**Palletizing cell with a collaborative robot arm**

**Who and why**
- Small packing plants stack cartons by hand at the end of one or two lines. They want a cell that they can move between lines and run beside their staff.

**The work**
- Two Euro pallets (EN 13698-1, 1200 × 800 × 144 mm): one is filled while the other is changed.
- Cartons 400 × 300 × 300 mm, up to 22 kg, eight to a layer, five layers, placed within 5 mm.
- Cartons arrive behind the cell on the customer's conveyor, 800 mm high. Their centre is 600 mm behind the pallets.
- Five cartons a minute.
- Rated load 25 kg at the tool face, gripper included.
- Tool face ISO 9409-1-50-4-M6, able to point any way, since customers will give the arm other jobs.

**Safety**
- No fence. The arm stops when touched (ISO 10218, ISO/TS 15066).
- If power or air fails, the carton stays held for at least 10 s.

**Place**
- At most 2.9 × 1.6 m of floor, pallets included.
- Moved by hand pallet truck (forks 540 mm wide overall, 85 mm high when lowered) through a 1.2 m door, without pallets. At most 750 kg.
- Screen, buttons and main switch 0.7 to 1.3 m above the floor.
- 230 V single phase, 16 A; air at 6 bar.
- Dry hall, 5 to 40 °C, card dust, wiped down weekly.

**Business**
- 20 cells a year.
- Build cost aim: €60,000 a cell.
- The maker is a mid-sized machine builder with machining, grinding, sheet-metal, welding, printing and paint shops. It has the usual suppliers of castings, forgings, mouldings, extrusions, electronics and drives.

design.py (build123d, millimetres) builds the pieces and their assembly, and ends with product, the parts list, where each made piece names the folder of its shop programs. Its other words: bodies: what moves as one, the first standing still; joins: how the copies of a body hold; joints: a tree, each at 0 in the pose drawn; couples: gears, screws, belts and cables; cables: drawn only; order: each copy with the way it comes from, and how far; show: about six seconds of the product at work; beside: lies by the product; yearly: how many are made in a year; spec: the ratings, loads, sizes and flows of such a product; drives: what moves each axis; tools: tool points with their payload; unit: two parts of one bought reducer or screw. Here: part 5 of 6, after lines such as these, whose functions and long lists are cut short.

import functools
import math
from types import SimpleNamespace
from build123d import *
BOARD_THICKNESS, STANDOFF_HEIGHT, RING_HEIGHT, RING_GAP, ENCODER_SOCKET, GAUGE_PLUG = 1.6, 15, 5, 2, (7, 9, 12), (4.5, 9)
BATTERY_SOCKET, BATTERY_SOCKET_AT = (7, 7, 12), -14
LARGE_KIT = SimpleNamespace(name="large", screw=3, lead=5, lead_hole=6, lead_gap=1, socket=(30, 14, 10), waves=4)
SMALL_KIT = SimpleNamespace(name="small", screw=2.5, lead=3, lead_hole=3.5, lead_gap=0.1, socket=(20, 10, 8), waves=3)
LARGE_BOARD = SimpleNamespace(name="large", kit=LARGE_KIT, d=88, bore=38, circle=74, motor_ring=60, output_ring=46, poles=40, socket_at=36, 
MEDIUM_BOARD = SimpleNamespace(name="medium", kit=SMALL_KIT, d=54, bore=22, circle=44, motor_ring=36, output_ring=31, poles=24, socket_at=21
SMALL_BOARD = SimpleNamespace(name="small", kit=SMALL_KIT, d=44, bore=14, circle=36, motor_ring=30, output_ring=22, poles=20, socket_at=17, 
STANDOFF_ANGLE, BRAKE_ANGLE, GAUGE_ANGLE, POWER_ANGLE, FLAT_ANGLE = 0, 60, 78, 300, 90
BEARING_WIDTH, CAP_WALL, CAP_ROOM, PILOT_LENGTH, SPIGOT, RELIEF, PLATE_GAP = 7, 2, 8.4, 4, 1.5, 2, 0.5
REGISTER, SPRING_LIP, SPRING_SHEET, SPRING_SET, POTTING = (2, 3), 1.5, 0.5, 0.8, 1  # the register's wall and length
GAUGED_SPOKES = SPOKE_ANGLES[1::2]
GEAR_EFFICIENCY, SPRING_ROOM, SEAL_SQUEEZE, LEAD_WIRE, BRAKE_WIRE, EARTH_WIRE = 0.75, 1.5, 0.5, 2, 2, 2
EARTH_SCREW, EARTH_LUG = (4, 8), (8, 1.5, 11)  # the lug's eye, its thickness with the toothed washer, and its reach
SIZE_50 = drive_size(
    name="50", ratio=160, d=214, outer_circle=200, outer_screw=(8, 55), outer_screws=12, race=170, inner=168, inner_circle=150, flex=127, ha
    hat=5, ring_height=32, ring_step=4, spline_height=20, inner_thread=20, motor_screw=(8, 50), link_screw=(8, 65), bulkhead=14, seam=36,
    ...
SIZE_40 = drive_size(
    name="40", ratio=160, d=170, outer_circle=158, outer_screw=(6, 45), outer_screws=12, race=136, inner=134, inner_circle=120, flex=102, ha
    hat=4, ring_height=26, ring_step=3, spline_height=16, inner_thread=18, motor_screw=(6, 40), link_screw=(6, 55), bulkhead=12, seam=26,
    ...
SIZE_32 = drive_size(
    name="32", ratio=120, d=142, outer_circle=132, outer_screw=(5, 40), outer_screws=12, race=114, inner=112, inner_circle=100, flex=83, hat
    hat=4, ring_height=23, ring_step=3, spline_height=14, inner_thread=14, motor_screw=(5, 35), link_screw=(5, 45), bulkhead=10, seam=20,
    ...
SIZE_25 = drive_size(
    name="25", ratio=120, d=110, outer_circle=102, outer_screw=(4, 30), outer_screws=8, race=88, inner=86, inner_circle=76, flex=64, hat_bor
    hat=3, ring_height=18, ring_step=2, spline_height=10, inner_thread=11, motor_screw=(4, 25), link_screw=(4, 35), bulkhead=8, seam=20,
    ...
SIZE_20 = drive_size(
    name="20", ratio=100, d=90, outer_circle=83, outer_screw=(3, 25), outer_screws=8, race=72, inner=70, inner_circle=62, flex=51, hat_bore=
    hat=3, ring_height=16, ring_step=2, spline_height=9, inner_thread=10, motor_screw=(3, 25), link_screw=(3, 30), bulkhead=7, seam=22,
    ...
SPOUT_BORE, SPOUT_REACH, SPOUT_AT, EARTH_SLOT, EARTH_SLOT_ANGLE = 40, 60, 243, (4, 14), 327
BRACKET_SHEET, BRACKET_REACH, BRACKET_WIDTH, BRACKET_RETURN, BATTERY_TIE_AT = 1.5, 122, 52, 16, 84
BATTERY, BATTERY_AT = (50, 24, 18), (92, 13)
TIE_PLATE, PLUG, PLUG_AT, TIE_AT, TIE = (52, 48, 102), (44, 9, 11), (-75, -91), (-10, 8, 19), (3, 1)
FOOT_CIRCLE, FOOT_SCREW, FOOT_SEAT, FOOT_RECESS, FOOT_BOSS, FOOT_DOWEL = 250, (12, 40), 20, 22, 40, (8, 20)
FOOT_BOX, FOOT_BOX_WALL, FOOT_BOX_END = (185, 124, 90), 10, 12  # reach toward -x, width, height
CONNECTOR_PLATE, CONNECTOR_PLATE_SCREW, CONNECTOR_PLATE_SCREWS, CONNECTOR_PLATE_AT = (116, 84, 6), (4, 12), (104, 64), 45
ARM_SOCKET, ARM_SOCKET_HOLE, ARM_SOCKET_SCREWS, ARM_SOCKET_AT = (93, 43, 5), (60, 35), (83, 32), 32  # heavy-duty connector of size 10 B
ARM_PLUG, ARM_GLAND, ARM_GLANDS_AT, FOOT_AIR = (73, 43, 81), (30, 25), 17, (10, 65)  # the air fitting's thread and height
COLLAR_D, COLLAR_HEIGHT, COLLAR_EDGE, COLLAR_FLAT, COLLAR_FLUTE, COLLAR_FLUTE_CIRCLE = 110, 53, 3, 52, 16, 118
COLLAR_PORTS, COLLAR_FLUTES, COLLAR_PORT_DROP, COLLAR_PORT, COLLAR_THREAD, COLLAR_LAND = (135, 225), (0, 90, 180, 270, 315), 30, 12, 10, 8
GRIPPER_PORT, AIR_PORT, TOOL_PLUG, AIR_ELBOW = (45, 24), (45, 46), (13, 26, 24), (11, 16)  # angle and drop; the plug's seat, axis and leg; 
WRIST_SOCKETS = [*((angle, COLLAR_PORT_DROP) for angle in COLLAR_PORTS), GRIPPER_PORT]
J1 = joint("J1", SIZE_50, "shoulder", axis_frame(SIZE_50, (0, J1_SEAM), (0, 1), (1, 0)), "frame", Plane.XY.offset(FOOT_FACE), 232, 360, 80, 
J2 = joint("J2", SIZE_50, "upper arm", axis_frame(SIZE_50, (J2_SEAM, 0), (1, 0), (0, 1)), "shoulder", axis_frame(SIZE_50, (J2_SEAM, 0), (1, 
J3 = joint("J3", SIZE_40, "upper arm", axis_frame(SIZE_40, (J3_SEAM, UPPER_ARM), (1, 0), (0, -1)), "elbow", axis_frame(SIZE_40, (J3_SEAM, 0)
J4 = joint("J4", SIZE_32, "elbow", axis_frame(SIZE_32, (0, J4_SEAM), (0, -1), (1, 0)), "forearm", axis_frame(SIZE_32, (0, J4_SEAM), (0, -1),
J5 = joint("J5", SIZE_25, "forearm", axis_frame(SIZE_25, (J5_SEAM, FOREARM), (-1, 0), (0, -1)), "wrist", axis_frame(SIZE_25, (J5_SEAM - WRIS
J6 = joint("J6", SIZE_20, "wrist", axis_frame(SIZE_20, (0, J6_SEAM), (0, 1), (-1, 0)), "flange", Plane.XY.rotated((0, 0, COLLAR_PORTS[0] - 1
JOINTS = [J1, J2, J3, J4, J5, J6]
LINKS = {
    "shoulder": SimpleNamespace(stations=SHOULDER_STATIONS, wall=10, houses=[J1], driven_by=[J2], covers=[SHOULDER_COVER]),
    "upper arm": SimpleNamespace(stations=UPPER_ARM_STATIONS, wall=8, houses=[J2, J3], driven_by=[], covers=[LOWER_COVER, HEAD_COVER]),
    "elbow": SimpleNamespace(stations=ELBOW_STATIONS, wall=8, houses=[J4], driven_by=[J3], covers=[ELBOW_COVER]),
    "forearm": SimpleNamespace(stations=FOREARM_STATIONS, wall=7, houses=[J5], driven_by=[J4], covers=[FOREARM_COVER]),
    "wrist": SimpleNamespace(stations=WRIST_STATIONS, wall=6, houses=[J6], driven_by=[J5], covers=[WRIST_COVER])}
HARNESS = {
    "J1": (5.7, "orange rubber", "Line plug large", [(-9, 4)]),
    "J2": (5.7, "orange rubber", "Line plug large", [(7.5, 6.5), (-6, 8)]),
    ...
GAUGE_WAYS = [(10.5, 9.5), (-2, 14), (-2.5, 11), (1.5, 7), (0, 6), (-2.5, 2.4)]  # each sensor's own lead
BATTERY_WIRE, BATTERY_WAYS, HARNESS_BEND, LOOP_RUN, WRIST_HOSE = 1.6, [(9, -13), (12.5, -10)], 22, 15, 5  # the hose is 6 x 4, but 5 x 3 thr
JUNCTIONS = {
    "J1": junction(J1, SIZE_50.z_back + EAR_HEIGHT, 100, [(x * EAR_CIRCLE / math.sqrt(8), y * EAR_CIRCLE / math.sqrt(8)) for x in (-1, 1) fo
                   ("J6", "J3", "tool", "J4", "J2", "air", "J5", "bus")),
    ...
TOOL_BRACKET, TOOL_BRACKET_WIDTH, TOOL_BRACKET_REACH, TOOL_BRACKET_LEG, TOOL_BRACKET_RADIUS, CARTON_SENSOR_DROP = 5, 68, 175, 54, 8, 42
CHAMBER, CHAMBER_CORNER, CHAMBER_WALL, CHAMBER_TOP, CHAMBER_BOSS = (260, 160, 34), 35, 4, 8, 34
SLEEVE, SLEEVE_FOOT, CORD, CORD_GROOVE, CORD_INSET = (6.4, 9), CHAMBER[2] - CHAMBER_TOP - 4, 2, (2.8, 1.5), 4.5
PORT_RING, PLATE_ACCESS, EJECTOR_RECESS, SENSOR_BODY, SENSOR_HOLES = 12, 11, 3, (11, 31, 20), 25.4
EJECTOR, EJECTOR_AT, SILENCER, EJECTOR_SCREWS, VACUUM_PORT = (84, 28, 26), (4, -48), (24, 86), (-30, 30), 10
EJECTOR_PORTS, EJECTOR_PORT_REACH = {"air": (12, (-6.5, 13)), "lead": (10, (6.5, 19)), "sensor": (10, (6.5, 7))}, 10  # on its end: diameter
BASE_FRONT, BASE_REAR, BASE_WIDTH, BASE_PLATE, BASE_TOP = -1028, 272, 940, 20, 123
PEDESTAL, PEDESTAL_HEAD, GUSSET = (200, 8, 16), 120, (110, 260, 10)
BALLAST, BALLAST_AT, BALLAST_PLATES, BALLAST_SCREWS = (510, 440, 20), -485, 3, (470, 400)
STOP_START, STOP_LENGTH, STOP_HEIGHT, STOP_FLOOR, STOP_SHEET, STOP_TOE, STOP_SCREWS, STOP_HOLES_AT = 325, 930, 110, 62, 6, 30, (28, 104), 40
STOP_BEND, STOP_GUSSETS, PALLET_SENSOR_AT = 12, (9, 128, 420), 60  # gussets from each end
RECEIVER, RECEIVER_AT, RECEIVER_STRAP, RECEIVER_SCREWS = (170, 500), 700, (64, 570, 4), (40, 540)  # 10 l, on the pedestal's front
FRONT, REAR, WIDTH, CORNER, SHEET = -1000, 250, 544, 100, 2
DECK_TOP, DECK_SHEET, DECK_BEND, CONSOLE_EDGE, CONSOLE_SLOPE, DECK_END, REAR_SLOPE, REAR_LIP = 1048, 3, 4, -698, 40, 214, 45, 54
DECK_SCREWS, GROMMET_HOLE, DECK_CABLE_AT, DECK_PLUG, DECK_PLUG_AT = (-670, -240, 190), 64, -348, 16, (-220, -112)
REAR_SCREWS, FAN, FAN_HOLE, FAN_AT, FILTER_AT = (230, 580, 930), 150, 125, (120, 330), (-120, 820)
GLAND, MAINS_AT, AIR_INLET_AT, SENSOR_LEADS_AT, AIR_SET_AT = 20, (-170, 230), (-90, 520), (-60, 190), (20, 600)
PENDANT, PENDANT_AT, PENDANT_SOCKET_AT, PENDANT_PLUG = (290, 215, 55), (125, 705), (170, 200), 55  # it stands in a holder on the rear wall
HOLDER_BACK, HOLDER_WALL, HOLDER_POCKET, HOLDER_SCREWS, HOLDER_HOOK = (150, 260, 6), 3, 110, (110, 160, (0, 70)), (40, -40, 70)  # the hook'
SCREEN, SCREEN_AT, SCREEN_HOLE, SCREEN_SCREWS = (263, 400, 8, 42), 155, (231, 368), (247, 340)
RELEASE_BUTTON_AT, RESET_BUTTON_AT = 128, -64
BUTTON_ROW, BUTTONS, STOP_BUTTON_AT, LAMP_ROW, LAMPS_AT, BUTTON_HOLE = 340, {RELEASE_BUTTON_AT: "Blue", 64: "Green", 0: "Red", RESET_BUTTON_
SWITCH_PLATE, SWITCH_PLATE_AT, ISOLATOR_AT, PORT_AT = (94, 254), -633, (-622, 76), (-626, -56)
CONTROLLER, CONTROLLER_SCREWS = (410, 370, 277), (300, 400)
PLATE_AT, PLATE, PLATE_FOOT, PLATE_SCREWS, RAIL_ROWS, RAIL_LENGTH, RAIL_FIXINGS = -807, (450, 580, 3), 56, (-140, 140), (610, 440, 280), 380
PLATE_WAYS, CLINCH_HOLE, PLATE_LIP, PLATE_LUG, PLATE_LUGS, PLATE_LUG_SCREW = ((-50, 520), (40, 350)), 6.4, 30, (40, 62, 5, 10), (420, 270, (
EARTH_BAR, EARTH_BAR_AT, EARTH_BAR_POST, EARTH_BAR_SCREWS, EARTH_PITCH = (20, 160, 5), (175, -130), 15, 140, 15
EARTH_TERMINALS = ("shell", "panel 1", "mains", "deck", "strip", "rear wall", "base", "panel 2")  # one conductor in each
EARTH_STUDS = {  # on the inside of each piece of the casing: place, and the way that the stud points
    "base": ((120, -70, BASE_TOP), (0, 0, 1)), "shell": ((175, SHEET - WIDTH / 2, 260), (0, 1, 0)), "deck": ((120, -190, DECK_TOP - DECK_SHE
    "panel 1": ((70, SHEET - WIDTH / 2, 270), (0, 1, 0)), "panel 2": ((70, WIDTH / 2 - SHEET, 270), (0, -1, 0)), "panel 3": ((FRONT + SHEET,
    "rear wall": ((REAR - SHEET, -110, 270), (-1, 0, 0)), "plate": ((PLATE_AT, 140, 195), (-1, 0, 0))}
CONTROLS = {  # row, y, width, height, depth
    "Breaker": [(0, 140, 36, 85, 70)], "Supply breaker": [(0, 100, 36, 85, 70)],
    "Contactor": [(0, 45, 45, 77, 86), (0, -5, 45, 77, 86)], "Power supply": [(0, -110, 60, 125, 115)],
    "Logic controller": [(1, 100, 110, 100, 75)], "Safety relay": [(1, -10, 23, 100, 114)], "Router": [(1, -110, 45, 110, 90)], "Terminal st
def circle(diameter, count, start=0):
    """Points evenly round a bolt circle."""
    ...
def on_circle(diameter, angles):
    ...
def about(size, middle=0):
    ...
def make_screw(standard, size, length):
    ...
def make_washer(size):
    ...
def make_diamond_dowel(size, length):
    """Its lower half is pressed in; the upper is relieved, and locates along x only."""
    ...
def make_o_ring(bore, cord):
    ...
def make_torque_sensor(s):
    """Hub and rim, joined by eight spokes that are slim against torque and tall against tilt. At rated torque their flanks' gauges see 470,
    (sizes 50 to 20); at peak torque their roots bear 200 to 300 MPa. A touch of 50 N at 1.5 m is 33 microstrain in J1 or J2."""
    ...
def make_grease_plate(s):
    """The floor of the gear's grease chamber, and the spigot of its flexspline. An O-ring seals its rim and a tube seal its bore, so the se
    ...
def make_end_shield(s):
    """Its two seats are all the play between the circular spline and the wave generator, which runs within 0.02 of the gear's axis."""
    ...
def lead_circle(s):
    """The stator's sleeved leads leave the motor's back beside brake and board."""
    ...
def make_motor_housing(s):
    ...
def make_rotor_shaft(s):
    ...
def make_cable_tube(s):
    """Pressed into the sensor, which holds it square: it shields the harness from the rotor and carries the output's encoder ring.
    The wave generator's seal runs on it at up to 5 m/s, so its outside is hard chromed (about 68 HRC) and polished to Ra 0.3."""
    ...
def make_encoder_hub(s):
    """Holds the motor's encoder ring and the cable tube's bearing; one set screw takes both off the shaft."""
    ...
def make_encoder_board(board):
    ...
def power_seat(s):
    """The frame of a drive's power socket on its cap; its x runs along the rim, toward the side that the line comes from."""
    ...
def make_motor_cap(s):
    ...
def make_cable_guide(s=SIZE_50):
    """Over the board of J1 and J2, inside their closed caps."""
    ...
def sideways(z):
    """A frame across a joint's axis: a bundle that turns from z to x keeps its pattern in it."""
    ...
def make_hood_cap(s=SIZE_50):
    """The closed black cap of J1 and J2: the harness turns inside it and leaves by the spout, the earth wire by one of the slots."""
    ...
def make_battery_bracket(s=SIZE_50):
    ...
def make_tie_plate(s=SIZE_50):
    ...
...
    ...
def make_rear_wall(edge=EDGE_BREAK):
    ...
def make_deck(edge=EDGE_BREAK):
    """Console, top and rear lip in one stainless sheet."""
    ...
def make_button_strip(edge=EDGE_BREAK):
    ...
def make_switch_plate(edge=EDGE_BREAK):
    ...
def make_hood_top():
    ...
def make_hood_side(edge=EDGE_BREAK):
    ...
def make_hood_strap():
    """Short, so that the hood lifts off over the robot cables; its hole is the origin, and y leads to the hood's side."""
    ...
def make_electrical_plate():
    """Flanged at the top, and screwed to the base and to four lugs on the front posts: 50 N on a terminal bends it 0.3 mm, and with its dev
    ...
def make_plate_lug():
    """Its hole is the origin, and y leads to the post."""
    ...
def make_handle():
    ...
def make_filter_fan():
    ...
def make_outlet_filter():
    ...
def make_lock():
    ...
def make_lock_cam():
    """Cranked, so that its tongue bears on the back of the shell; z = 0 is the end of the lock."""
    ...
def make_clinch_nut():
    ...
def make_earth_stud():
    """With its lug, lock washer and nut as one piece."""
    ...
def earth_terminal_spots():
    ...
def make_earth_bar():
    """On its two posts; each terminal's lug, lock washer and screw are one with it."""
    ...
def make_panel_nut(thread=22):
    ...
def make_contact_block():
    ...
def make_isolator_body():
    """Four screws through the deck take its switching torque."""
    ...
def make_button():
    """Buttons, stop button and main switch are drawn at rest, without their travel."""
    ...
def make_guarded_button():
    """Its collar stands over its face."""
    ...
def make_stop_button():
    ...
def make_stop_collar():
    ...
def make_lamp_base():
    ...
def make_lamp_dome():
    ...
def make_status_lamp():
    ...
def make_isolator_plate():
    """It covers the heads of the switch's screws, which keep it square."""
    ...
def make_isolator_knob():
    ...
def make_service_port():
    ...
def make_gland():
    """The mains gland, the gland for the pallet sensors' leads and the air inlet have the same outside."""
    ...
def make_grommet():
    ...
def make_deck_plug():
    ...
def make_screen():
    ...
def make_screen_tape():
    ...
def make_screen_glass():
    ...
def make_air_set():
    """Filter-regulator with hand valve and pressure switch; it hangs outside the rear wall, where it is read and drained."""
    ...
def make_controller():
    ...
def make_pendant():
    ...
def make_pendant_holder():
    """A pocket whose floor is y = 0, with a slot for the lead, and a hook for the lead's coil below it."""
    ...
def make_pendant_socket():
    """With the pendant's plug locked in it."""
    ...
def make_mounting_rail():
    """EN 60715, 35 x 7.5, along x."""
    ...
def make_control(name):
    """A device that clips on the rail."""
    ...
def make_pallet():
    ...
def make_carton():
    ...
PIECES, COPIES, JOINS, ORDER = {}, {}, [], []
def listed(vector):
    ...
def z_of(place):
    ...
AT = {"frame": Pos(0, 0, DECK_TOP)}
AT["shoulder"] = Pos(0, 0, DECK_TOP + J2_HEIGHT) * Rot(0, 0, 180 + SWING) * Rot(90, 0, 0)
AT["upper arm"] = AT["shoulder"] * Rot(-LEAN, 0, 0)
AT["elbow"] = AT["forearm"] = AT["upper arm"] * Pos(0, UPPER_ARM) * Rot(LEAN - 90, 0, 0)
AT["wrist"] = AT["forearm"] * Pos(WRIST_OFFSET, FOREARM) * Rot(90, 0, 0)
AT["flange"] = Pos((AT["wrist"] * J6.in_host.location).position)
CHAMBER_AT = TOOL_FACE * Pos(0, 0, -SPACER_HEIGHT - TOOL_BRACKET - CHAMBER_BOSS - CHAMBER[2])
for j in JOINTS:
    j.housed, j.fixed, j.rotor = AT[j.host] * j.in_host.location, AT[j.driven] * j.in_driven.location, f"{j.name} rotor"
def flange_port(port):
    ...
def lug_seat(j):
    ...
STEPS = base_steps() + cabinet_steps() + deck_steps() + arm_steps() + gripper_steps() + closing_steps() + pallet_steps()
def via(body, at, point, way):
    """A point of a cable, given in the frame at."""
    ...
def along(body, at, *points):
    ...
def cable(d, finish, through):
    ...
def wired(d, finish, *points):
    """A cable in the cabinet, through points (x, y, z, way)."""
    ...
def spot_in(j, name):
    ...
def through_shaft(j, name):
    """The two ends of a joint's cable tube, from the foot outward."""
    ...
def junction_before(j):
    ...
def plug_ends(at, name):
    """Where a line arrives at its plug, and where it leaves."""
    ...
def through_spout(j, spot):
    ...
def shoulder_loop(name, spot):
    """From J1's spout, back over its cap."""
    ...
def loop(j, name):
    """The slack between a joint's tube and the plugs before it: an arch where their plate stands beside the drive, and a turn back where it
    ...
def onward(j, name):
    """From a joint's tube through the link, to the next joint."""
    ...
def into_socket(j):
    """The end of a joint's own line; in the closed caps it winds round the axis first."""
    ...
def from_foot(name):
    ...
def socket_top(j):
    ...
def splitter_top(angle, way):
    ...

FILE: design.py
def harness(name):
    """A line's sections, one through each joint that it passes."""
    d, finish, _, spots = HARNESS[name]
    sections = [from_foot(name) + through_shaft(J1, name)]
    for j in JOINTS[1:len(spots)]:
        arrive, leave = plug_ends(junction_before(j), name)
        sections[-1] += (through_spout(J1, spots[0]) + shoulder_loop(name, spots[0]) if j is J2 else []) + [arrive]
        sections.append([leave] + loop(j, name) + through_shaft(j, name) + (onward(j, name) if j.name != name else []))
    if name.startswith("J"):
        sections[-1] += into_socket(JOINTS[int(name[1]) - 1])
    elif name == "lamp":
        sections[-1] += [*through_spout(J1, spots[0]), *along(J1.host, AT[J1.host], ((-100, 45, 0), "+y"), ((-40, 78, 0), "+x")), via(J1.host, AT[J1.host] * status_lamp_seat().location, (0, 0, -16), "+z")]
    elif name == "air":
        sections[-1] += along("flange", flange_port(AIR_PORT), ((16, 0, 2 - COLLAR_FLAT), "-x"), ((0, 0, 18 - COLLAR_FLAT), "+z"), ((0, 0, -8), "+z"))
    else:
        sections[-1].append(splitter_top(45, "-z"))
    return [cable(WRIST_HOSE if name == "air" and section is sections[-1] else d, finish, section) for section in sections]


def bus_lines():
    """From the foot to J1's board, and on from each board's second socket to the first of the next."""
    d, finish = HARNESS["bus"][:2]
    sections = [from_foot("bus")]
    for j in JOINTS:
        s, x = j.size, -j.size.board.socket_at
        arrive, leave = via(j.host, j.housed, (x, s.board.bus[0], socket_top(j)), "-z"), via(j.host, j.housed, (x, s.board.bus[-1], socket_top(j)), "+z")
        if j in (J1, J2):
            spot = spot_in(j, "bus")
            sections[-1] += [*through_shaft(j, "bus"), via(j.host, j.housed, ((x + spot[0]) / 2, (s.board.bus[0] + spot[1]) / 2, s.z_cap + 14), (x - spot[0], s.board.bus[0] - spot[1], 0)), arrive]
        else:
            under = [((JUNCTIONS[j.name].middle, 12, JUNCTIONS[j.name].top - 12), "-x")] * (j in (J3, J5))
            sections[-1] += [*along(j.host, j.housed, *under, ((s.cap / 2 - 4, 16, s.z_cap + 5), (-1, 0.4, 0.6)), ((x / 3, s.cap / 2 - 8, s.z_cap + 13), (-1, -0.3, 0))), arrive]
        if j is J1:
            plug, low = plug_ends(junction_before(J2), "bus"), (-6, s.board.bus[1])
            sections += [[leave, through_spout(j, low)[1], *shoulder_loop("bus", low), plug[0]], [plug[1], *loop(J2, "bus")]]
        elif j is J2:
            sections.append([leave, via(j.host, j.housed, (-12, -4, SPOUT_AT + 13), "+x"), *onward(j, "bus")[1:]])
        elif j is not J6:
            spot = spot_in(j, "bus")
            arch = ((x + spot[0]) / 2, (s.board.bus[1] + spot[1]) / 2, s.z_cap + {"J3": 50, "J4": 10, "J5": 20}[j.name]), (spot[0] - x, spot[1] - s.board.bus[1], 0)
            sections.append([leave, *along(j.host, j.housed, arch), *through_shaft(j, "bus"), *onward(j, "bus")])
    return [cable(d, finish, section) for section in sections]


def drive_leads(j):
    """From a drive's socket down the slot in its cap: to the stator, the brake and the link's earth lug."""
    s, (length, _, height) = j.size, j.size.kit.socket
    slot, radius = j.housed * Rot(0, 0, s.lead_angle), lead_circle(s) / 2
    side = math.copysign(1, POWER_ANGLE - s.lead_angle)
    beside = side * (s.kit.lead + BRAKE_WIRE) / 2

    def lead(d, finish, shift, *rest):
        return cable(d, finish, [via(j.host, j.housed * power_seat(s), (-length / 2, side * shift, height / 2), "-x"), via(j.host, slot, (radius, shift * side, s.z_cap - 3), "-z"), *rest])

    if s is SIZE_50:
        gate = j.housed * Rot(0, 0, EARTH_SLOT_ANGLE)
        down = [via(j.host, gate, (radius + 1, 0, s.z_brake - 4), "-z"), via(j.host, gate, (s.cap / 2, 0, s.z_back + EARTH_SLOT[1] / 2), (1, 0, -0.4)), via(j.host, gate, (s.housing / 2 + 5, 0, s.z_back - 6), "-z")]
    else:
        down = [via(j.host, slot, (s.housing / 2 + 2.5, beside, s.z_back + 2), "-z")]
    return [lead(s.kit.lead, "black rubber", 0, via(j.host, slot, (radius, 0, s.z_rear - 3), "-z")),
            lead(BRAKE_WIRE, "yellow rubber", -abs(beside), via(j.host, slot, (radius, -beside, s.z_brake), "-z"), via(j.host, slot, (s.brake / 2, -beside, s.z_brake - 8), (-1, 0, -1))),
            lead(EARTH_WIRE, "#b8c832 rubber", abs(beside), *down, via(j.host, lug_seat(j), (EARTH_LUG[2] - 2, 0, 3.4), "-z"))]


def gauge_leads(j):
    """Round the sensor from gauge to gauge, and from the one beside the link's lead hole through the shaft to the board."""
    s, b = j.size, j.size.board
    ring, gauge_at, plug = s.spoke_circle / 2, GAUGE_WAYS[JOINTS.index(j)], circle((b.d + b.bore) / 2, 1, GAUGE_ANGLE)[0]
    turn = -COLLAR_PORT_DROP if j is J6 else -s.slab - 8
    entry = j.fixed.inverse() * j.housed * Pos(*gauge_at)

    def cheek(angle, side):
        return via(j.driven, j.fixed * Rot(0, 0, GAUGED_SPOKES[1] + angle), (ring, side * (s.spoke[1] / 2 + 2 * POTTING), RELIEF + 2), "+y")

    def under(angle):
        return via(j.driven, j.fixed * Rot(0, 0, GAUGED_SPOKES[1] + angle), (ring, 0, RELIEF / 2), "+y")

    return [*(cable(1.2, "grey rubber", [cheek(angle, 1), under(angle + 45), cheek(angle + 90, -1)]) for angle in (90, 180, 270)),
            cable(LEAD_WIRE, "grey rubber", [
                cheek(0, 1), via(j.driven, j.fixed, (-ring, 0, 0), "-z"), via(j.driven, j.fixed, (-ring, 0, turn + 7), "-z"),
                via(j.driven, j.fixed, (8 - ring, 0, turn - 1), "+x"), via(j.driven, j.fixed, (-s.pilot / 2 + 2, entry.position.Y / 4, turn - 1), "+x"),
                via(j.driven, j.housed, (*gauge_at, -s.slab), "+z"), via(j.host, j.housed, (*gauge_at, s.z_cap + 1), "+z"),
                via(j.host, j.housed, ((gauge_at[0] + plug[0]) / 2, (gauge_at[1] + plug[1]) / 2, s.z_cap + 7), (plug[0] - gauge_at[0], plug[1] - gauge_at[1], 0)),
                via(j.host, j.housed, (*plug, s.z_cap), "-z"), via(j.host, j.housed, (*plug, s.z_board + BOARD_THICKNESS), "-z")])]


def battery_leads():
    at, spout, leads = J2.housed * Pos(0, 0, J2.size.z_back + BRACKET_SHEET), J2.housed * sideways(SPOUT_AT).location, []
    for side, plug in zip((1, -1), PLUG_AT[::-1]):
        for k, finish in enumerate(("red rubber", "black rubber")):
            y = side * BATTERY_AT[1] + 3 * k
            leads.append(cable(BATTERY_WIRE, finish, [via(J2.host, at, *point) for point in (
                ((BATTERY_AT[0] - BATTERY[0] / 2 + 4, y, BATTERY[2]), "+z"), ((68, y - 22, 32), "-y"), ((30, -72 + side * 3, 36 + 2 * k), (-1, -0.6, 0)),
                ((-24, plug + 3 * k, 26), "-x"), ((-34, plug + 3 * k - 1, 15), "-z"), ((-PLUG[0] / 2, plug + 3 * k - 1.5, 5), "+x"))]))
    for y, spot in zip(PLUG_AT, BATTERY_WAYS):
        leads.append(cable(BATTERY_WIRE, "blue rubber", [
            via(J2.host, at, (PLUG[0] / 2, y, 5), "+x"), via(J2.host, at, (46, y + 10, 24), (1, 1, 2)), via(J2.host, at, (78, spot[1] - 16, 52), (0, 1, 0.5)),
            *(via(J2.host, spout, (*spot, reach), "-z") for reach in (SPOUT_REACH + 2, SPOUT_REACH - 14)), via(J2.host, J2.housed, (-12, spot[1] - 14, SPOUT_AT - 6), "-x"),
            via(J2.host, J2.housed, (-LARGE_BOARD.socket_at + spot[0] - 11, BATTERY_SOCKET_AT, socket_top(J2)), "-z")]))
    return leads


def ejector_port(name, way):
    _, (y, z) = EJECTOR_PORTS[name]
    return via("flange", CHAMBER_AT, (EJECTOR_AT[0] + EJECTOR[0] / 2 + EJECTOR_PORT_REACH, EJECTOR_AT[1] + y, CHAMBER[2] + z), way)


def tool_leads():
    """The splitter's tails, and the gripper's own lead and hose, which pass under its bracket."""
    d, finish, back = *HARNESS["tool"][:2], CHAMBER[2]
    tails = [[splitter_top(angle, "+z"), *along("flange", flange_port(port), ((0, 0, 15 - COLLAR_FLAT), "+z"), ((0, 0, -8), "+z"))] for angle, port in zip((135, 225, 315), WRIST_SOCKETS)]
    tails[-1].insert(1, via("flange", AT["flange"], (4, -4.5, -GRIPPER_PORT[1] - 5), (1, 1, 1)))
    lead = [via("flange", flange_port(GRIPPER_PORT), (-TOOL_PLUG[2], 0, TOOL_PLUG[1]), "-x"), *along("flange", CHAMBER_AT, ((55, 55, back + 50), "-z"), ((78, -10, back + 22), "-y"))]
    hose = [via("flange", flange_port(AIR_PORT), (-AIR_ELBOW[1], 0, AIR_ELBOW[0]), "-x"), *along("flange", CHAMBER_AT, ((45, 45, back + 40), "-z"), ((86, -18, back + 13), "-y"))]
    sensor = along("flange", CHAMBER_AT, ((110, -20, back + 3), (1, 0.6, 0)), ((TOOL_BRACKET_REACH - TOOL_BRACKET - SENSOR_BODY[0], 0, back + 1), "+x"))
    return [*(cable(d, finish, tail) for tail in tails), cable(5.5, "black rubber", [*lead, ejector_port("lead", "-x")]), cable(6, "black plastic", [*hose, ejector_port("air", "-x")]),
            cable(3, "black rubber", [ejector_port("sensor", "+x"), *sensor])]


def terminal(name, end, way, copy=0, shift=0, depth=40):
    """A terminal on the upper (1) or lower (-1) face of a device on the rails."""
    row, y, _, height, _ = CONTROLS[name][copy]
    return PLATE_AT - depth, y + shift, RAIL_ROWS[row] + end * height / 2, way


def behind_console(down, y, depth):
    return *CONSOLE.from_local_coords((down, -y, -depth)), tuple(-CONSOLE.z_dir)


def cabinet_cables():
    power, signal = ((PLATE_AT + 1, y, z) for y, z in PLATE_WAYS)
    front, rear = about(CONTROLLER[0], BALLAST_AT)
    wall, switch, box = REAR - 12, DECK_UNDER - 66, -FOOT_BOX[0] - CONNECTOR_PLATE[2]
    receiver, neck = -PEDESTAL[0] / 2 - RECEIVER[0] / 2 - RECEIVER_STRAP[2] + 1, RECEIVER_AT + RECEIVER[1] / 2 + 30
    hook, stand = (PENDANT_AT[0] + HOLDER_HOOK[0], PENDANT_AT[1] + HOLDER_HOOK[1] + 12), REAR + HOLDER_BACK[2] + 1 + PENDANT[2] / 2
    coil = [(stand + 1.3 * k, hook[0] + 65 * c, hook[1] + 115 * (s - 1), (0, -65 * s, 115 * c)) for k, (c, s) in enumerate(on_circle(2, range(180, 901, 45)))]
    sensor_x, sensor_y = BASE_REAR + STOP_SHEET + 40, STOP_START + STOP_LENGTH / 2 + pallet_sensor_spots()[1][0]
    return [
        wired(9, "black rubber", (wall, *MAINS_AT, "-x"), (100, -175, 300, (-1, 0, 1)), (-200, -170, 700, (-1, 0.2, 1)), (-570, 40, 880, (-1, 0.6, 0.4)), (ISOLATOR_AT[0] + 10, ISOLATOR_AT[1], switch, "+z")),
        wired(9, "black rubber", (ISOLATOR_AT[0] - 10, ISOLATOR_AT[1], switch, "-z"), (-760, 130, 790, (-1, 0.1, -0.6)), terminal("Breaker", 1, "-z")),
        wired(5, "black rubber", terminal("Breaker", 1, "+z", 0, -12, 22), (-832, 114, 672, "-y"), terminal("Supply breaker", 1, "-z", 0, -4, 22)),
        wired(6, "black rubber", terminal("Breaker", -1, "-z"), (-850, 92, 530, "-y"), terminal("Contactor", -1, "+z")),
        wired(6, "black rubber", terminal("Contactor", 1, "+z"), (-850, 20, 675, "-y"), terminal("Contactor", 1, "-z", 1)),
        wired(8, "black rubber", terminal("Contactor", -1, "-z", 1, -12, 55), (*power, "+x"), (-750, -50, 470, "-z"), (front, -50, 420, "+x")),
        wired(6, "black rubber", terminal("Supply breaker", -1, "-z", 0, -8, 14), (-835, 30, 532, "-y"), (power[0], power[1] + 12, power[2] + 6, "+x"), (-740, -30, 480, "-z"), (front, -30, 430, "+x")),
        wired(5, "black rubber", terminal("Supply breaker", -1, "-z", 0, 0, 30), (-885, 0, 500, "-y"), (-890, -70, 496, "-y"), terminal("Power supply", -1, "+z", 0, 5, 80)),
        wired(5, "blue rubber", terminal("Power supply", -1, "-z", 0, -20), (-850, -165, 440, "-z"), terminal("Terminal strip", 1, "-z", 0, -135, 15)),
        *(wired(4, "blue rubber", terminal("Terminal strip", 1, "+z", 0, CONTROLS[name][0][1], 15), terminal(name, -1, "+z", 0, 0, 25)) for name in ("Logic controller", "Safety relay", "Router")),
        *(wired(3, "blue rubber", terminal("Safety relay", 1, "+z", 0, 5 - 10 * k, 70), terminal("Contactor", -1, "+z", k, 0, 62)) for k in (0, 1)),
        wired(5, "yellow rubber", behind_console(BUTTON_ROW, STOP_BUTTON_AT, 47), (-945, -60, 640, "-z"), terminal("Safety relay", 1, "-z", 0, 0, 90)),
        wired(5, "yellow rubber", terminal("Safety relay", -1, "-z", 0, 0, 70), (signal[0], signal[1] - 10, signal[2], "+x"), (front, 20, 350, "+x")),
        wired(4, "yellow rubber", behind_console(BUTTON_ROW, RESET_BUTTON_AT, 47), (-935, -35, 640, "-z"), terminal("Safety relay", 1, "-z", 0, 6, 82)),
        wired(4, "yellow rubber", behind_console(BUTTON_ROW, RELEASE_BUTTON_AT, 47), (-935, 110, 640, "-z"), (-920, 35, 420, "-z"), (signal[0], signal[1], signal[2] + 12, "+x"), (front, 40, 370, "+x")),
        *(wired(4, "grey rubber", behind_console(down, y, 47), (-930 - 3 * k, (y + 100) / 2, 640, "-z"), terminal("Logic controller", 1, "-z", 0, y / 5, 50))
          for k, (down, y) in enumerate([(BUTTON_ROW, y) for y in BUTTONS if y not in (RESET_BUTTON_AT, RELEASE_BUTTON_AT)] + [(LAMP_ROW, y) for y in LAMPS_AT])),
        wired(6, "green rubber", behind_console(SCREEN_AT + 60, -150, SCREEN[3]), (-850, -175, 720, "-z"), (-850, -172, 570, "-z"), terminal("Router", 1, "-z", 0, -12, 25)),
        wired(4, "blue rubber", behind_console(SCREEN_AT + 40, -170, SCREEN[3]), (-835, -192, 720, "-z"), (-835, -192, 350, "-z"), terminal("Terminal strip", 1, "-z", 0, -146, 25)),
        wired(6, "green rubber", (*PORT_AT, DECK_TOP - 15, "-z"), (-780, -70, 780, (-1, 0, -0.6)), (-870, -55, 640, "-z"), (-870, -62, 545, (0, -0.3, -1)), terminal("Router", 1, "-z", 0, 14, 60)),
        wired(6, "green rubber", terminal("Router", -1, "-z", 0, 10, 60), (-880, 0, 335, "+y"), terminal("Logic controller", -1, "+z", 0, 25, 45)),
        wired(6, "green rubber", terminal("Logic controller", -1, "-z", 0, -40, 45), (signal[0], signal[1] + 10, signal[2], "+x"), (front, 60, 350, "+x")),
        wired(4, "blue rubber", terminal("Terminal strip", 1, "+z", 0, 40, 22), (signal[0], signal[1], signal[2] - 12, "+x"), (-745, 130, 430, (0.3, 0.5, 1)), (-400, 205, 500, "+x"),
              (60, 170, 430, (1, -0.3, -0.5)), (REAR - 60, *FAN_AT, "+x")),
        wired(6, "grey rubber", (wall, *SENSOR_LEADS_AT, "-x"), (140, -130, 330, (-0.6, -0.3, 1)), (0, -140, 480, (-1, 0, 0.3)), (-660, -130, 520, "-x"),
              (power[0], power[1] - 12, power[2] + 4, "-x"), (-870, 10, 508, "+y"), terminal("Logic controller", 1, "-z", 0, -48, 30)),
        wired(4, "grey rubber", (REAR + 12, AIR_SET_AT[0] + 25, AIR_SET_AT[1], "+y"), (REAR + 14, AIR_SET_AT[0] + 50, AIR_SET_AT[1] - 50, "-z"), (REAR + 45, -20, 280, (0.1, -0.4, -1)),
              (REAR + 25, SENSOR_LEADS_AT[0], SENSOR_LEADS_AT[1] + 4, "-x")),
        *(wired(4, "black rubber", (sensor_x, side * sensor_y, PALLET_SENSOR_AT, "+x"), (sensor_x + 30, side * (sensor_y - 50), 20, (0, -side, -0.3)), (sensor_x + 35, side * 300, 6, (0, -side, 0)),
                (sensor_x + 20, SENSOR_LEADS_AT[0] + side * 20, 120, "+z"), (REAR + 25, SENSOR_LEADS_AT[0] + side * 3, SENSOR_LEADS_AT[1], "-x")) for side in (-1, 1)),
        # The pendant's lead is 10 m long; two of its turns are drawn
        wired(8, "black rubber", (stand, *PENDANT_AT, "-z"), *coil, (REAR + 100, PENDANT_SOCKET_AT[0] - 10, PENDANT_SOCKET_AT[1] + 50, (0, 0.2, -1)), (REAR + PENDANT_PLUG, *PENDANT_SOCKET_AT, "-x")),
        wired(8, "black rubber", (wall, *PENDANT_SOCKET_AT, "-x"), (0, 175, 290, "-x"), (rear, 90, 250, "-x")),
        *(wired(d, "black rubber", (rear, side * 140, 300, "+x"), (-200, side * 145, 390, "+z"), (DECK_CABLE_AT + 40, side * 70, 760, (-0.2, -0.2 * side, 1)),
                (DECK_CABLE_AT - 4, side * 14, DECK_TOP - 20, "+z"), (box - ARM_PLUG[2] - ARM_GLAND[1], side * ARM_GLANDS_AT, DECK_TOP + ARM_SOCKET_AT, "+x")) for d, side in ((20, 1), (9, -1))),
        wired(8, "blue plastic", (REAR + 32, AIR_SET_AT[0] - 25, AIR_SET_AT[1], "-y"), (REAR + 58, AIR_INLET_AT[0] + 15, AIR_INLET_AT[1] + 45, (0.2, -0.4, -1)), (REAR + 25, *AIR_INLET_AT, "-x")),
        wired(8, "blue plastic", (wall, *AIR_INLET_AT, "-x"), (130, -135, 640, (-0.6, -0.1, 1)), (-110, -135, 930, (-1, 0.2, 1)), (receiver + RECEIVER[0] / 8, -40, neck + 32, "+y"), (receiver + RECEIVER[0] / 8, 0, neck, "-z")),
        wired(6, "blue plastic", (receiver - RECEIVER[0] / 8, 0, neck, "+z"), (receiver - 55, -8, neck + 30, "-x"), (DECK_CABLE_AT + 35, -40, neck - 20, "-x"), (DECK_CABLE_AT - 20, -6, DECK_TOP - 20, "+z"),
              (DECK_CABLE_AT - 20, -4, DECK_TOP + 15, "+z"), (DECK_CABLE_AT + 35, 0, DECK_TOP + FOOT_AIR[1], "+x"), (box - 18, 0, DECK_TOP + FOOT_AIR[1], "+x"))]


def earth_wires():
    """Each has a terminal of its own at both ends: on the earth bar or the terminal strip, and a stud on its piece of the casing. The panels' wires are long enough to set them aside."""
    def stud(name, way):
        at, out = EARTH_STUDS[name]
        return *(Vector(at) + Vector(out) * 10), way

    signal = PLATE_AT + 1, PLATE_WAYS[1][0] + 14, PLATE_WAYS[1][1] - 14
    runs = {"mains": [(REAR - 12, MAINS_AT[0], MAINS_AT[1] - 4, "+x")],
            "shell": [(175, -215, 215, (0, -1, 1)), stud("shell", (0, -1, 1))],
            "base": [(150, -80, 185, (-1, 0.4, 0)), stud("base", "-z")],
            "rear wall": [(150, -100, 380, "+z"), (172, -95, 410, "+x"), (194, -95, 350, "-z"), stud("rear wall", (1, 0, -1))],
            "deck": [(110, -205, 400, "+z"), (118, -200, 800, "+z"), stud("deck", "+z")],
            "panel 1": [(135, -195, 185, (-1, -0.4, 0)), (0, -220, 180, "-x"), (-120, -220, 180, "-x"), (-170, -235, 230, "+z"), stud("panel 1", (1, -0.3, 0))],
            "panel 2": [(215, 0, 190, "+y"), (170, 170, 170, (-1, 1, 0)), (0, 220, 180, "-x"), (-120, 220, 180, "-x"), (-170, 235, 230, "+z"), stud("panel 2", (1, 0.3, 0))],
            "strip": [(125, -150, 210, (-1, -0.6, 0)), (0, -200, 215, "-x"), (-700, -200, 215, "-x"), (-750, 0, 310, (-0.3, 1, 0.5)), (*signal, "-x"), terminal("Terminal strip", 1, "-z", 0, 55, 20)]}
    bar = {name: (EARTH_BAR_AT[0] + x, EARTH_BAR_AT[1] + y, BASE_TOP + EARTH_BAR_POST + EARTH_BAR[2] + 6, "+z") for name, (x, y) in zip(EARTH_TERMINALS, earth_terminal_spots())}
    from_strip = [[terminal("Terminal strip", -1, "-z", 0, 60, 14), (-880, -80, 170, "-y"), (-950, -100, 180, "-x"), (-965, 60, 200, "+y"), stud("panel 3", (-1, 1, 1))],
                  [terminal("Terminal strip", -1, "-z", 0, 75, 14), stud("plate", "+y")]]
    return [wired(4, "#b8c832 rubber", *run) for run in [*([bar[name], *rest] for name, rest in runs.items()), *from_strip]]


def copies_on(body):
    return [f"{piece}-{k + 1}" for piece, copies in COPIES.items() for k, (_, on) in enumerate(copies) if on == body]


def hinges(j):
    """A joint, and its rotor in the link that houses the motor."""
    chain = ["frame", *LINKS, "flange"]
    k, place = JOINTS.index(j), {"at": listed(j.housed.position), "axis": listed(z_of(j.housed))}
    return [{"name": j.name, "type": "hinge", "on": chain[k], "moves": chain[k + 1], **place, "range": [-j.travel / 2 - j.pose, j.travel / 2 - j.pose]},
            {"name": j.rotor, "type": "hinge", "on": j.host, "moves": j.rotor, **place}]


def placed(piece, shape):
    return [place * shape for place, _ in COPIES[piece]]


if __name__ == "__main__":
    assembly = Compound(children=[
        *placed("Base foot", make_base_foot()),  # Base foot
        *placed("Base plate", make_base_plate()),  # Base plate
        *placed("Pedestal", make_pedestal()),  # Pedestal
        *placed("Pedestal head", make_pedestal_head()),  # Pedestal head
        *placed("Pedestal gusset", make_pedestal_gusset()),  # Pedestal gusset
        *placed("Arm plate", make_arm_plate()),  # Arm plate
        *placed("Diamond dowel", make_diamond_dowel(*FOOT_DOWEL)),  # Diamond dowel
        *placed("Earth stud", make_earth_stud()),  # Earth stud
        *placed("Earth bar", make_earth_bar()),  # Earth bar
        *placed("Ballast", make_ballast()),  # Ballast
        *placed("Air receiver", make_air_receiver()),  # Air receiver
        *placed("Controller", make_controller()),  # Controller
        *placed("Pendant", make_pendant()),  # Pendant
        *placed("Pendant holder", make_pendant_holder()),  # Pendant holder
        *placed("Pendant socket", make_pendant_socket()),  # Pendant socket
        *placed("Electrical plate", make_electrical_plate()),  # Electrical plate
        *placed("Plate lug", make_plate_lug()),  # Plate lug
        *placed("Washer", make_washer(PLATE_LUG_SCREW[0])),  # Washer
        *placed("Mounting rail", make_mounting_rail()),  # Mounting rail
        *placed("Clinch nut", make_clinch_nut()),  # Clinch nut
        *placed("Power supply", make_control("Power supply")),  # Power supply
        *placed("Contactor", make_control("Contactor")),  # Contactor
        *placed("Supply breaker", make_control("Supply breaker")),  # Supply breaker
        *placed("Breaker", make_control("Breaker")),  # Breaker
        *placed("Router", make_control("Router")),  # Router
        *placed("Safety relay", make_control("Safety relay")),  # Safety relay
        *placed("Logic controller", make_control("Logic controller")),  # Logic controller
        *placed("Terminal strip", make_control("Terminal strip")),  # Terminal strip
        *placed("Bottom rail", make_frame_tube("Bottom rail")),  # Bottom rail
        *placed("Rear post", make_frame_tube("Rear post")),  # Rear post
        *placed("Front post", make_frame_tube("Front post")),  # Front post
        *placed("Slope rail", make_frame_tube("Slope rail")),  # Slope rail
        *placed("Top rail", make_frame_tube("Top rail")),  # Top rail
        *placed("Cross tube", make_frame_tube("Cross tube")),  # Cross tube
        *placed("Shell", make_shell()),  # Shell
        *placed("Door stop", make_door_stop()),  # Door stop
        *placed("Deck", make_deck()),  # Deck
        *placed("Button strip", make_button_strip()),  # Button strip
        *placed("Switch plate", make_switch_plate()),  # Switch plate
        *placed("Screen", make_screen()),  # Screen
        *placed("Screen tape", make_screen_tape()),  # Screen tape
        *placed("Screen glass", make_screen_glass()),  # Screen glass
        *placed("Stop collar", make_stop_collar()),  # Stop collar
        *placed("Blue button", make_button()),  # Blue button
        *placed("Green button", make_button()),  # Green button
        *placed("Red button", make_guarded_button()),  # Red button
        *placed("Stop button", make_stop_button()),  # Stop button
        *placed("Lamp base", make_lamp_base()),  # Lamp base
        *placed("Lamp dome", make_lamp_dome()),  # Lamp dome
        *placed("Contact block", make_contact_block()),  # Contact block
        *placed("Isolator plate", make_isolator_plate()),  # Isolator plate
        *placed("Isolator knob", make_isolator_knob()),  # Isolator knob
        *placed("Service port", make_service_port()),  # Service port
        *placed("Isolator", make_isolator_body()),  # Isolator
        *placed("Panel nut", make_panel_nut()),  # Panel nut
        *placed("Grommet", make_grommet()),  # Grommet
        *placed("Deck plug", make_deck_plug()),  # Deck plug
        *placed("Foot", make_foot()),  # Foot
        *placed("Connector plate", make_connector_plate()),  # Connector plate
        *placed("Arm socket", make_arm_socket()),  # Arm socket
        *placed("Air fitting", make_air_fitting()),  # Air fitting
        *placed("Foot seal", make_foot_seal()),  # Foot seal

        *placed("Cable entry J2", make_cable_entry(J2)),  # Cable entry J2
        *placed("Cable entry J3", make_cable_entry(J3)),  # Cable entry J3
        *placed("Cable entry J4", make_cable_entry(J4)),  # Cable entry J4
        *placed("Cable entry J5", make_cable_entry(J5)),  # Cable entry J5
        *placed("Cable entry J6", make_cable_entry(J6)),  # Cable entry J6
        *placed("Plug plate J1", make_plug_plate("J1")),  # Plug plate J1
        *placed("Plug plate J3", make_plug_plate("J3")),  # Plug plate J3
        *placed("Plug plate J4", make_plug_plate("J4")),  # Plug plate J4
        *placed("Plug plate J5", make_plug_plate("J5")),  # Plug plate J5
        *placed("Plug plate J6", make_plug_plate("J6")),  # Plug plate J6
        *placed("Plug post 90", make_plug_post(90)),  # Plug post 90
        *placed("Plug post 100", make_plug_post(100)),  # Plug post 100
        *placed("Plug post 110", make_plug_post(110)),  # Plug post 110
        *placed("Plug post 130", make_plug_post(130)),  # Plug post 130
        *placed("Line plug large", make_line_plug("Line plug large")),  # Line plug large
        *placed("Line plug small", make_line_plug("Line plug small")),  # Line plug small
        *placed("Tool line plug", make_line_plug("Tool line plug")),  # Tool line plug
        *placed("Hose union", make_hose_union()),  # Hose union
        *placed("Reducing union", make_hose_union()),  # Reducing union
        *placed("J1 ring", make_ring("J1")),  # J1 ring
        *placed("Torque sensor 50", make_torque_sensor(SIZE_50)),  # Torque sensor 50
        *placed("Grease plate 50", make_grease_plate(SIZE_50)),  # Grease plate 50
        *placed("Flexspline ring 50", make_o_ring(SIZE_50.hat_bore, SIZE_50.cord)),  # Flexspline ring 50
        *placed("Spline ring 50", make_o_ring(SIZE_50.spline_ring, SIZE_50.cord)),  # Spline ring 50
        *placed("Cable tube 50", make_cable_tube(SIZE_50)),  # Cable tube 50
        *placed("Gauge bridge 50", make_gauge_bridge(SIZE_50)),  # Gauge bridge 50
        *placed("Lead grommet 6", make_lead_grommet(6)),  # Lead grommet 6
        *placed("Flexspline 50", make_flexspline(SIZE_50)),  # Flexspline 50
        *placed("Wave generator 50", make_wave_generator(SIZE_50)),  # Wave generator 50
        *placed("Roller outer ring 50", make_roller_outer_ring(SIZE_50)),  # Roller outer ring 50
        *placed("Roller inner ring 50", make_roller_inner_ring(SIZE_50)),  # Roller inner ring 50
        *placed("Circular spline 50", make_circular_spline(SIZE_50)),  # Circular spline 50
        *placed("Rotor shaft 50", make_rotor_shaft(SIZE_50)),  # Rotor shaft 50
        *placed("Rotor 50", make_rotor(SIZE_50)),  # Rotor 50
        *placed("Stator 50", make_stator(SIZE_50)),  # Stator 50
        *placed("Motor housing 50", make_motor_housing(SIZE_50)),  # Motor housing 50
        *placed("End shield 50", make_end_shield(SIZE_50)),  # End shield 50
        *placed("Bearing inner ring 50", make_bearing_inner(SIZE_50.bearing)),  # Bearing inner ring 50
        *placed("Bearing outer ring 50", make_bearing_outer(SIZE_50.bearing)),  # Bearing outer ring 50
        *placed("Wave spring 50", make_wave_spring(SIZE_50)),  # Wave spring 50
        *placed("Tube seal 50", make_tube_seal(SIZE_50)),  # Tube seal 50
        *placed("Brake hub 50", make_brake_hub(SIZE_50)),  # Brake hub 50
        *placed("Brake 50", make_brake_body(SIZE_50)),  # Brake 50
        *placed("Brake disc 50", make_brake_disc(SIZE_50)),  # Brake disc 50
        *placed("Encoder hub 50", make_encoder_hub(SIZE_50)),  # Encoder hub 50
        *placed("Tube bearing inner ring 50", make_bearing_inner(SIZE_50.tube_bearing)),  # Tube bearing inner ring 50
        *placed("Tube bearing outer ring 50", make_bearing_outer(SIZE_50.tube_bearing)),  # Tube bearing outer ring 50
        *placed("Motor encoder ring 50", make_motor_ring(SIZE_50)),  # Motor encoder ring 50
        *placed("Output encoder ring 50", make_output_ring(SIZE_50)),  # Output encoder ring 50
        *placed("Encoder board large", make_encoder_board(LARGE_BOARD)),  # Encoder board large
        *placed("Encoder socket", make_board_socket(*ENCODER_SOCKET)),  # Encoder socket
        *placed("Battery socket", make_board_socket(*BATTERY_SOCKET)),  # Battery socket
        *placed("Cable guide 50", make_cable_guide()),  # Cable guide 50
        *placed("Drive socket large", make_drive_socket(LARGE_KIT)),  # Drive socket large
        *placed("Standoff large", make_standoff(LARGE_KIT)),  # Standoff large
        *placed("Shoulder", make_shoulder()),  # Shoulder
        *placed("Lip seal 50", make_lip_seal(SIZE_50)),  # Lip seal 50
        *placed("Motor cap 50", make_hood_cap()),  # Motor cap 50
        *placed("Upper arm", make_upper_arm()),  # Upper arm
        *placed("Lip seal 40", make_lip_seal(SIZE_40)),  # Lip seal 40
        *placed("Tie plate", make_tie_plate()),  # Tie plate
        *placed("Battery bracket", make_battery_bracket()),  # Battery bracket
        *placed("Battery plug", make_battery_plug()),  # Battery plug
        *placed("Cable tie", make_cable_tie()),  # Cable tie
        *placed("Battery", make_battery()),  # Battery
        *placed("Battery tie", make_battery_tie()),  # Battery tie
        *placed("Earth lug", make_earth_lug()),  # Earth lug
        *placed("Elbow", make_elbow()),  # Elbow
        *placed("Lip seal 32", make_lip_seal(SIZE_32)),  # Lip seal 32
        *placed("Torque sensor 40", make_torque_sensor(SIZE_40)),  # Torque sensor 40
        *placed("Grease plate 40", make_grease_plate(SIZE_40)),  # Grease plate 40
        *placed("Flexspline ring 40", make_o_ring(SIZE_40.hat_bore, SIZE_40.cord)),  # Flexspline ring 40
        *placed("Spline ring 40", make_o_ring(SIZE_40.spline_ring, SIZE_40.cord)),  # Spline ring 40
        *placed("Cable tube 40", make_cable_tube(SIZE_40)),  # Cable tube 40
        *placed("Gauge bridge 40", make_gauge_bridge(SIZE_40)),  # Gauge bridge 40
        *placed("Flexspline 40", make_flexspline(SIZE_40)),  # Flexspline 40
        *placed("Wave generator 40", make_wave_generator(SIZE_40)),  # Wave generator 40
        *placed("Roller outer ring 40", make_roller_outer_ring(SIZE_40)),  # Roller outer ring 40
        *placed("Roller inner ring 40", make_roller_inner_ring(SIZE_40)),  # Roller inner ring 40
        *placed("Circular spline 40", make_circular_spline(SIZE_40)),  # Circular spline 40
        *placed("Rotor shaft 40", make_rotor_shaft(SIZE_40)),  # Rotor shaft 40
        *placed("Rotor 40", make_rotor(SIZE_40)),  # Rotor 40
        *placed("Stator 40", make_stator(SIZE_40)),  # Stator 40
        *placed("Motor housing 40", make_motor_housing(SIZE_40)),  # Motor housing 40
        *placed("End shield 40", make_end_shield(SIZE_40)),  # End shield 40
        *placed("Bearing inner ring 40", make_bearing_inner(SIZE_40.bearing)),  # Bearing inner ring 40
        *placed("Bearing outer ring 40", make_bearing_outer(SIZE_40.bearing)),  # Bearing outer ring 40
        *placed("Wave spring 40", make_wave_spring(SIZE_40)),  # Wave spring 40
        *placed("Tube seal 40", make_tube_seal(SIZE_40)),  # Tube seal 40
        *placed("Brake hub 40", make_brake_hub(SIZE_40)),  # Brake hub 40
        *placed("Brake 40", make_brake_body(SIZE_40)),  # Brake 40
        *placed("Brake disc 40", make_brake_disc(SIZE_40)),  # Brake disc 40
        *placed("Encoder hub 40", make_encoder_hub(SIZE_40)),  # Encoder hub 40
        *placed("Tube bearing inner ring 40", make_bearing_inner(SIZE_40.tube_bearing)),  # Tube bearing inner ring 40
        *placed("Tube bearing outer ring 40", make_bearing_outer(SIZE_40.tube_bearing)),  # Tube bearing outer ring 40
        *placed("Motor encoder ring 40", make_motor_ring(SIZE_40)),  # Motor encoder ring 40
        *placed("Output encoder ring 40", make_output_ring(SIZE_40)),  # Output encoder ring 40
        *placed("Motor cap 40", make_motor_cap(SIZE_40)),  # Motor cap 40
        *placed("Forearm", make_forearm()),  # Forearm
        *placed("Lip seal 25", make_lip_seal(SIZE_25)),  # Lip seal 25
        *placed("J4 ring", make_ring("J4")),  # J4 ring
        *placed("Torque sensor 32", make_torque_sensor(SIZE_32)),  # Torque sensor 32
        *placed("Grease plate 32", make_grease_plate(SIZE_32)),  # Grease plate 32
        *placed("Flexspline ring 32", make_o_ring(SIZE_32.hat_bore, SIZE_32.cord)),  # Flexspline ring 32
        *placed("Spline ring 32", make_o_ring(SIZE_32.spline_ring, SIZE_32.cord)),  # Spline ring 32
        *placed("Cable tube 32", make_cable_tube(SIZE_32)),  # Cable tube 32
        *placed("Gauge bridge 32", make_gauge_bridge(SIZE_32)),  # Gauge bridge 32
        *placed("Lead grommet 5", make_lead_grommet(5)),  # Lead grommet 5
        *placed("Flexspline 32", make_flexspline(SIZE_32)),  # Flexspline 32
        *placed("Wave generator 32", make_wave_generator(SIZE_32)),  # Wave generator 32
        *placed("Roller outer ring 32", make_roller_outer_ring(SIZE_32)),  # Roller outer ring 32
        *placed("Roller inner ring 32", make_roller_inner_ring(SIZE_32)),  # Roller inner ring 32
        *placed("Circular spline 32", make_circular_spline(SIZE_32)),  # Circular spline 32
        *placed("Rotor shaft 32", make_rotor_shaft(SIZE_32)),  # Rotor shaft 32
        *placed("Rotor 32", make_rotor(SIZE_32)),  # Rotor 32
        *placed("Stator 32", make_stator(SIZE_32)),  # Stator 32
        *placed("Motor housing 32", make_motor_housing(SIZE_32)),  # Motor housing 32
        *placed("End shield 32", make_end_shield(SIZE_32)),  # End shield 32
        *placed("Bearing inner ring 32", make_bearing_inner(SIZE_32.bearing)),  # Bearing inner ring 32
        *placed("Bearing outer ring 32", make_bearing_outer(SIZE_32.bearing)),  # Bearing outer ring 32
        *placed("Wave spring 32", make_wave_spring(SIZE_32)),  # Wave spring 32
        *placed("Tube seal 32", make_tube_seal(SIZE_32)),  # Tube seal 32
        *placed("Brake hub 32", make_brake_hub(SIZE_32)),  # Brake hub 32
        *placed("Brake 32", make_brake_body(SIZE_32)),  # Brake 32
        *placed("Brake disc 32", make_brake_disc(SIZE_32)),  # Brake disc 32
        *placed("Encoder hub 32", make_encoder_hub(SIZE_32)),  # Encoder hub 32
        *placed("Tube bearing inner ring 32", make_bearing_inner(SIZE_32.tube_bearing)),  # Tube bearing inner ring 32
        *placed("Tube bearing outer ring 32", make_bearing_outer(SIZE_32.tube_bearing)),  # Tube bearing outer ring 32
        *placed("Motor encoder ring 32", make_motor_ring(SIZE_32)),  # Motor encoder ring 32
        *placed("Output encoder ring 32", make_output_ring(SIZE_32)),  # Output encoder ring 32
        *placed("Encoder board medium", make_encoder_board(MEDIUM_BOARD)),  # Encoder board medium
        *placed("Encoder board small", make_encoder_board(SMALL_BOARD)),  # Encoder board small
        *placed("Drive socket small", make_drive_socket(SMALL_KIT)),  # Drive socket small
        *placed("Standoff small", make_standoff(SMALL_KIT)),  # Standoff small
        *placed("Motor cap 32", make_motor_cap(SIZE_32)),  # Motor cap 32
        *placed("Wrist", make_wrist()),  # Wrist
        *placed("Lip seal 20", make_lip_seal(SIZE_20)),  # Lip seal 20
        *placed("Torque sensor 25", make_torque_sensor(SIZE_25)),  # Torque sensor 25
        *placed("Grease plate 25", make_grease_plate(SIZE_25)),  # Grease plate 25
        *placed("Flexspline ring 25", make_o_ring(SIZE_25.hat_bore, SIZE_25.cord)),  # Flexspline ring 25
        *placed("Spline ring 25", make_o_ring(SIZE_25.spline_ring, SIZE_25.cord)),  # Spline ring 25
        *placed("Cable tube 25", make_cable_tube(SIZE_25)),  # Cable tube 25
        *placed("Gauge bridge 25", make_gauge_bridge(SIZE_25)),  # Gauge bridge 25
        *placed("Flexspline 25", make_flexspline(SIZE_25)),  # Flexspline 25
        *placed("Wave generator 25", make_wave_generator(SIZE_25)),  # Wave generator 25
        *placed("Roller outer ring 25", make_roller_outer_ring(SIZE_25)),  # Roller outer ring 25
        *placed("Roller inner ring 25", make_roller_inner_ring(SIZE_25)),  # Roller inner ring 25
        *placed("Circular spline 25", make_circular_spline(SIZE_25)),  # Circular spline 25
        *placed("Rotor shaft 25", make_rotor_shaft(SIZE_25)),  # Rotor shaft 25
        *placed("Rotor 25", make_rotor(SIZE_25)),  # Rotor 25
        *placed("Stator 25", make_stator(SIZE_25)),  # Stator 25
        *placed("Motor housing 25", make_motor_housing(SIZE_25)),  # Motor housing 25
        *placed("End shield 25", make_end_shield(SIZE_25)),  # End shield 25
        *placed("Bearing inner ring 25", make_bearing_inner(SIZE_25.bearing)),  # Bearing inner ring 25
        *placed("Bearing outer ring 25", make_bearing_outer(SIZE_25.bearing)),  # Bearing outer ring 25
        *placed("Wave spring 25", make_wave_spring(SIZE_25)),  # Wave spring 25
        *placed("Tube seal 25", make_tube_seal(SIZE_25)),  # Tube seal 25
        *placed("Brake hub 25", make_brake_hub(SIZE_25)),  # Brake hub 25
        *placed("Brake 25", make_brake_body(SIZE_25)),  # Brake 25
        *placed("Brake disc 25", make_brake_disc(SIZE_25)),  # Brake disc 25
        *placed("Encoder hub 25", make_encoder_hub(SIZE_25)),  # Encoder hub 25
        *placed("Tube bearing inner ring 25", make_bearing_inner(SIZE_25.tube_bearing)),  # Tube bearing inner ring 25
        *placed("Tube bearing outer ring 25", make_bearing_outer(SIZE_25.tube_bearing)),  # Tube bearing outer ring 25
        *placed("Motor encoder ring 25", make_motor_ring(SIZE_25)),  # Motor encoder ring 25
        *placed("Output encoder ring 25", make_output_ring(SIZE_25)),  # Output encoder ring 25
        *placed("Motor cap 25", make_motor_cap(SIZE_25)),  # Motor cap 25
        *placed("Tool flange", make_tool_flange()),  # Tool flange
        *placed("Flange seal", make_flange_seal()),  # Flange seal
        *placed("Wrist socket", make_wrist_socket()),  # Wrist socket
        *placed("Splitter", make_splitter()),  # Splitter
        *placed("Air outlet", make_air_outlet()),  # Air outlet
        *placed("Tool plug", make_tool_plug()),  # Tool plug
        *placed("J6 ring", make_ring("J6")),  # J6 ring
        *placed("Torque sensor 20", make_torque_sensor(SIZE_20)),  # Torque sensor 20
        *placed("Grease plate 20", make_grease_plate(SIZE_20)),  # Grease plate 20
        *placed("Flexspline ring 20", make_o_ring(SIZE_20.hat_bore, SIZE_20.cord)),  # Flexspline ring 20
        *placed("Spline ring 20", make_o_ring(SIZE_20.spline_ring, SIZE_20.cord)),  # Spline ring 20
        *placed("Cable tube 20", make_cable_tube(SIZE_20)),  # Cable tube 20
        *placed("Gauge bridge 20", make_gauge_bridge(SIZE_20)),  # Gauge bridge 20
        *placed("Flexspline 20", make_flexspline(SIZE_20)),  # Flexspline 20
        *placed("Wave generator 20", make_wave_generator(SIZE_20)),  # Wave generator 20
        *placed("Roller outer ring 20", make_roller_outer_ring(SIZE_20)),  # Roller outer ring 20
        *placed("Roller inner ring 20", make_roller_inner_ring(SIZE_20)),  # Roller inner ring 20
        *placed("Circular spline 20", make_circular_spline(SIZE_20)),  # Circular spline 20
        *placed("Rotor shaft 20", make_rotor_shaft(SIZE_20)),  # Rotor shaft 20
        *placed("Rotor 20", make_rotor(SIZE_20)),  # Rotor 20
        *placed("Stator 20", make_stator(SIZE_20)),  # Stator 20
        *placed("Motor housing 20", make_motor_housing(SIZE_20)),  # Motor housing 20
        *placed("End shield 20", make_end_shield(SIZE_20)),  # End shield 20
        *placed("Bearing inner ring 20", make_bearing_inner(SIZE_20.bearing)),  # Bearing inner ring 20
        *placed("Bearing outer ring 20", make_bearing_outer(SIZE_20.bearing)),  # Bearing outer ring 20
        *placed("Wave spring 20", make_wave_spring(SIZE_20)),  # Wave spring 20
        *placed("Tube seal 20", make_tube_seal(SIZE_20)),  # Tube seal 20
        *placed("Brake hub 20", make_brake_hub(SIZE_20)),  # Brake hub 20
        *placed("Brake 20", make_brake_body(SIZE_20)),  # Brake 20
        *placed("Brake disc 20", make_brake_disc(SIZE_20)),  # Brake disc 20
        *placed("Encoder hub 20", make_encoder_hub(SIZE_20)),  # Encoder hub 20
        *placed("Tube bearing inner ring 20", make_bearing_inner(SIZE_20.tube_bearing)),  # Tube bearing inner ring 20
        *placed("Tube bearing outer ring 20", make_bearing_outer(SIZE_20.tube_bearing)),  # Tube bearing outer ring 20
        *placed("Motor encoder ring 20", make_motor_ring(SIZE_20)),  # Motor encoder ring 20
        *placed("Output encoder ring 20", make_output_ring(SIZE_20)),  # Output encoder ring 20
        *placed("Motor cap 20", make_motor_cap(SIZE_20)),  # Motor cap 20
        *placed("Shoulder gasket", make_gasket("shoulder")),  # Shoulder gasket
        *placed("Shoulder cover", make_cover("shoulder")),  # Shoulder cover
        *placed("Status lamp", make_status_lamp()),  # Status lamp
        *placed("Lower arm gasket", make_gasket("upper arm")),  # Lower arm gasket
        *placed("Lower arm cover", make_cover("upper arm")),  # Lower arm cover
        *placed("Arm head gasket", make_gasket("upper arm", 1)),  # Arm head gasket
        *placed("Arm head cover", make_cover("upper arm", 1)),  # Arm head cover
        *placed("Elbow gasket", make_gasket("elbow")),  # Elbow gasket
        *placed("Elbow cover", make_cover("elbow")),  # Elbow cover
        *placed("Forearm gasket", make_gasket("forearm")),  # Forearm gasket
        *placed("Forearm cover", make_cover("forearm")),  # Forearm cover
        *placed("Wrist gasket", make_gasket("wrist")),  # Wrist gasket
        *placed("Wrist cover", make_cover("wrist")),  # Wrist cover
        *placed("Vacuum chamber", make_vacuum_chamber()),  # Vacuum chamber
        *placed("Suction plate", make_suction_plate()),  # Suction plate
        *placed("Foam pad", make_foam_pad()),  # Foam pad
        *placed("Insert", make_insert()),  # Insert
        *placed("Carton", make_carton()),  # Carton
        *placed("Sleeve", make_sleeve()),  # Sleeve
        *placed("Sealing cord", make_sealing_cord()),  # Sealing cord
        *placed("Tool bracket", make_tool_bracket()),  # Tool bracket
        *placed("Carton sensor", make_carton_sensor()),  # Carton sensor
        *placed("Port ring", make_o_ring(PORT_RING, CORD)),  # Port ring
        *placed("Ejector", make_ejector()),  # Ejector
        *placed("Tool spacer", make_tool_spacer()),  # Tool spacer
        *placed("Hood top", make_hood_top()),  # Hood top
        *placed("Hood side", make_hood_side()),  # Hood side
        *placed("Hood strap", make_hood_strap()),  # Hood strap
        *placed("Side panel", make_side_panel()),  # Side panel
        *placed("Panel tab", make_panel_tab()),  # Panel tab
        *placed("Handle", make_handle()),  # Handle
        *placed("Lock", make_lock()),  # Lock
        *placed("Lock cam", make_lock_cam()),  # Lock cam
        *placed("Front panel", make_front_panel()),  # Front panel
        *placed("Rear wall", make_rear_wall()),  # Rear wall
        *placed("Filter fan", make_filter_fan()),  # Filter fan
        *placed("Outlet filter", make_outlet_filter()),  # Outlet filter
        *placed("Cable gland", make_gland()),  # Cable gland
        *placed("Air inlet", make_gland()),  # Air inlet
        *placed("Gland nut", make_panel_nut(GLAND)),  # Gland nut
        *placed("Air set", make_air_set()),  # Air set
        *placed("Pallet stop", make_pallet_stop()),  # Pallet stop
        *placed("Stop gusset", make_stop_gusset()),  # Stop gusset
        *placed("Pallet sensor", make_pallet_sensor()),  # Pallet sensor
        *placed("Pallet", make_pallet()),  # Pallet
        *placed("Button screw M4x12", make_screw("ISO7380", 4, 12)),  # Button screw M4x12
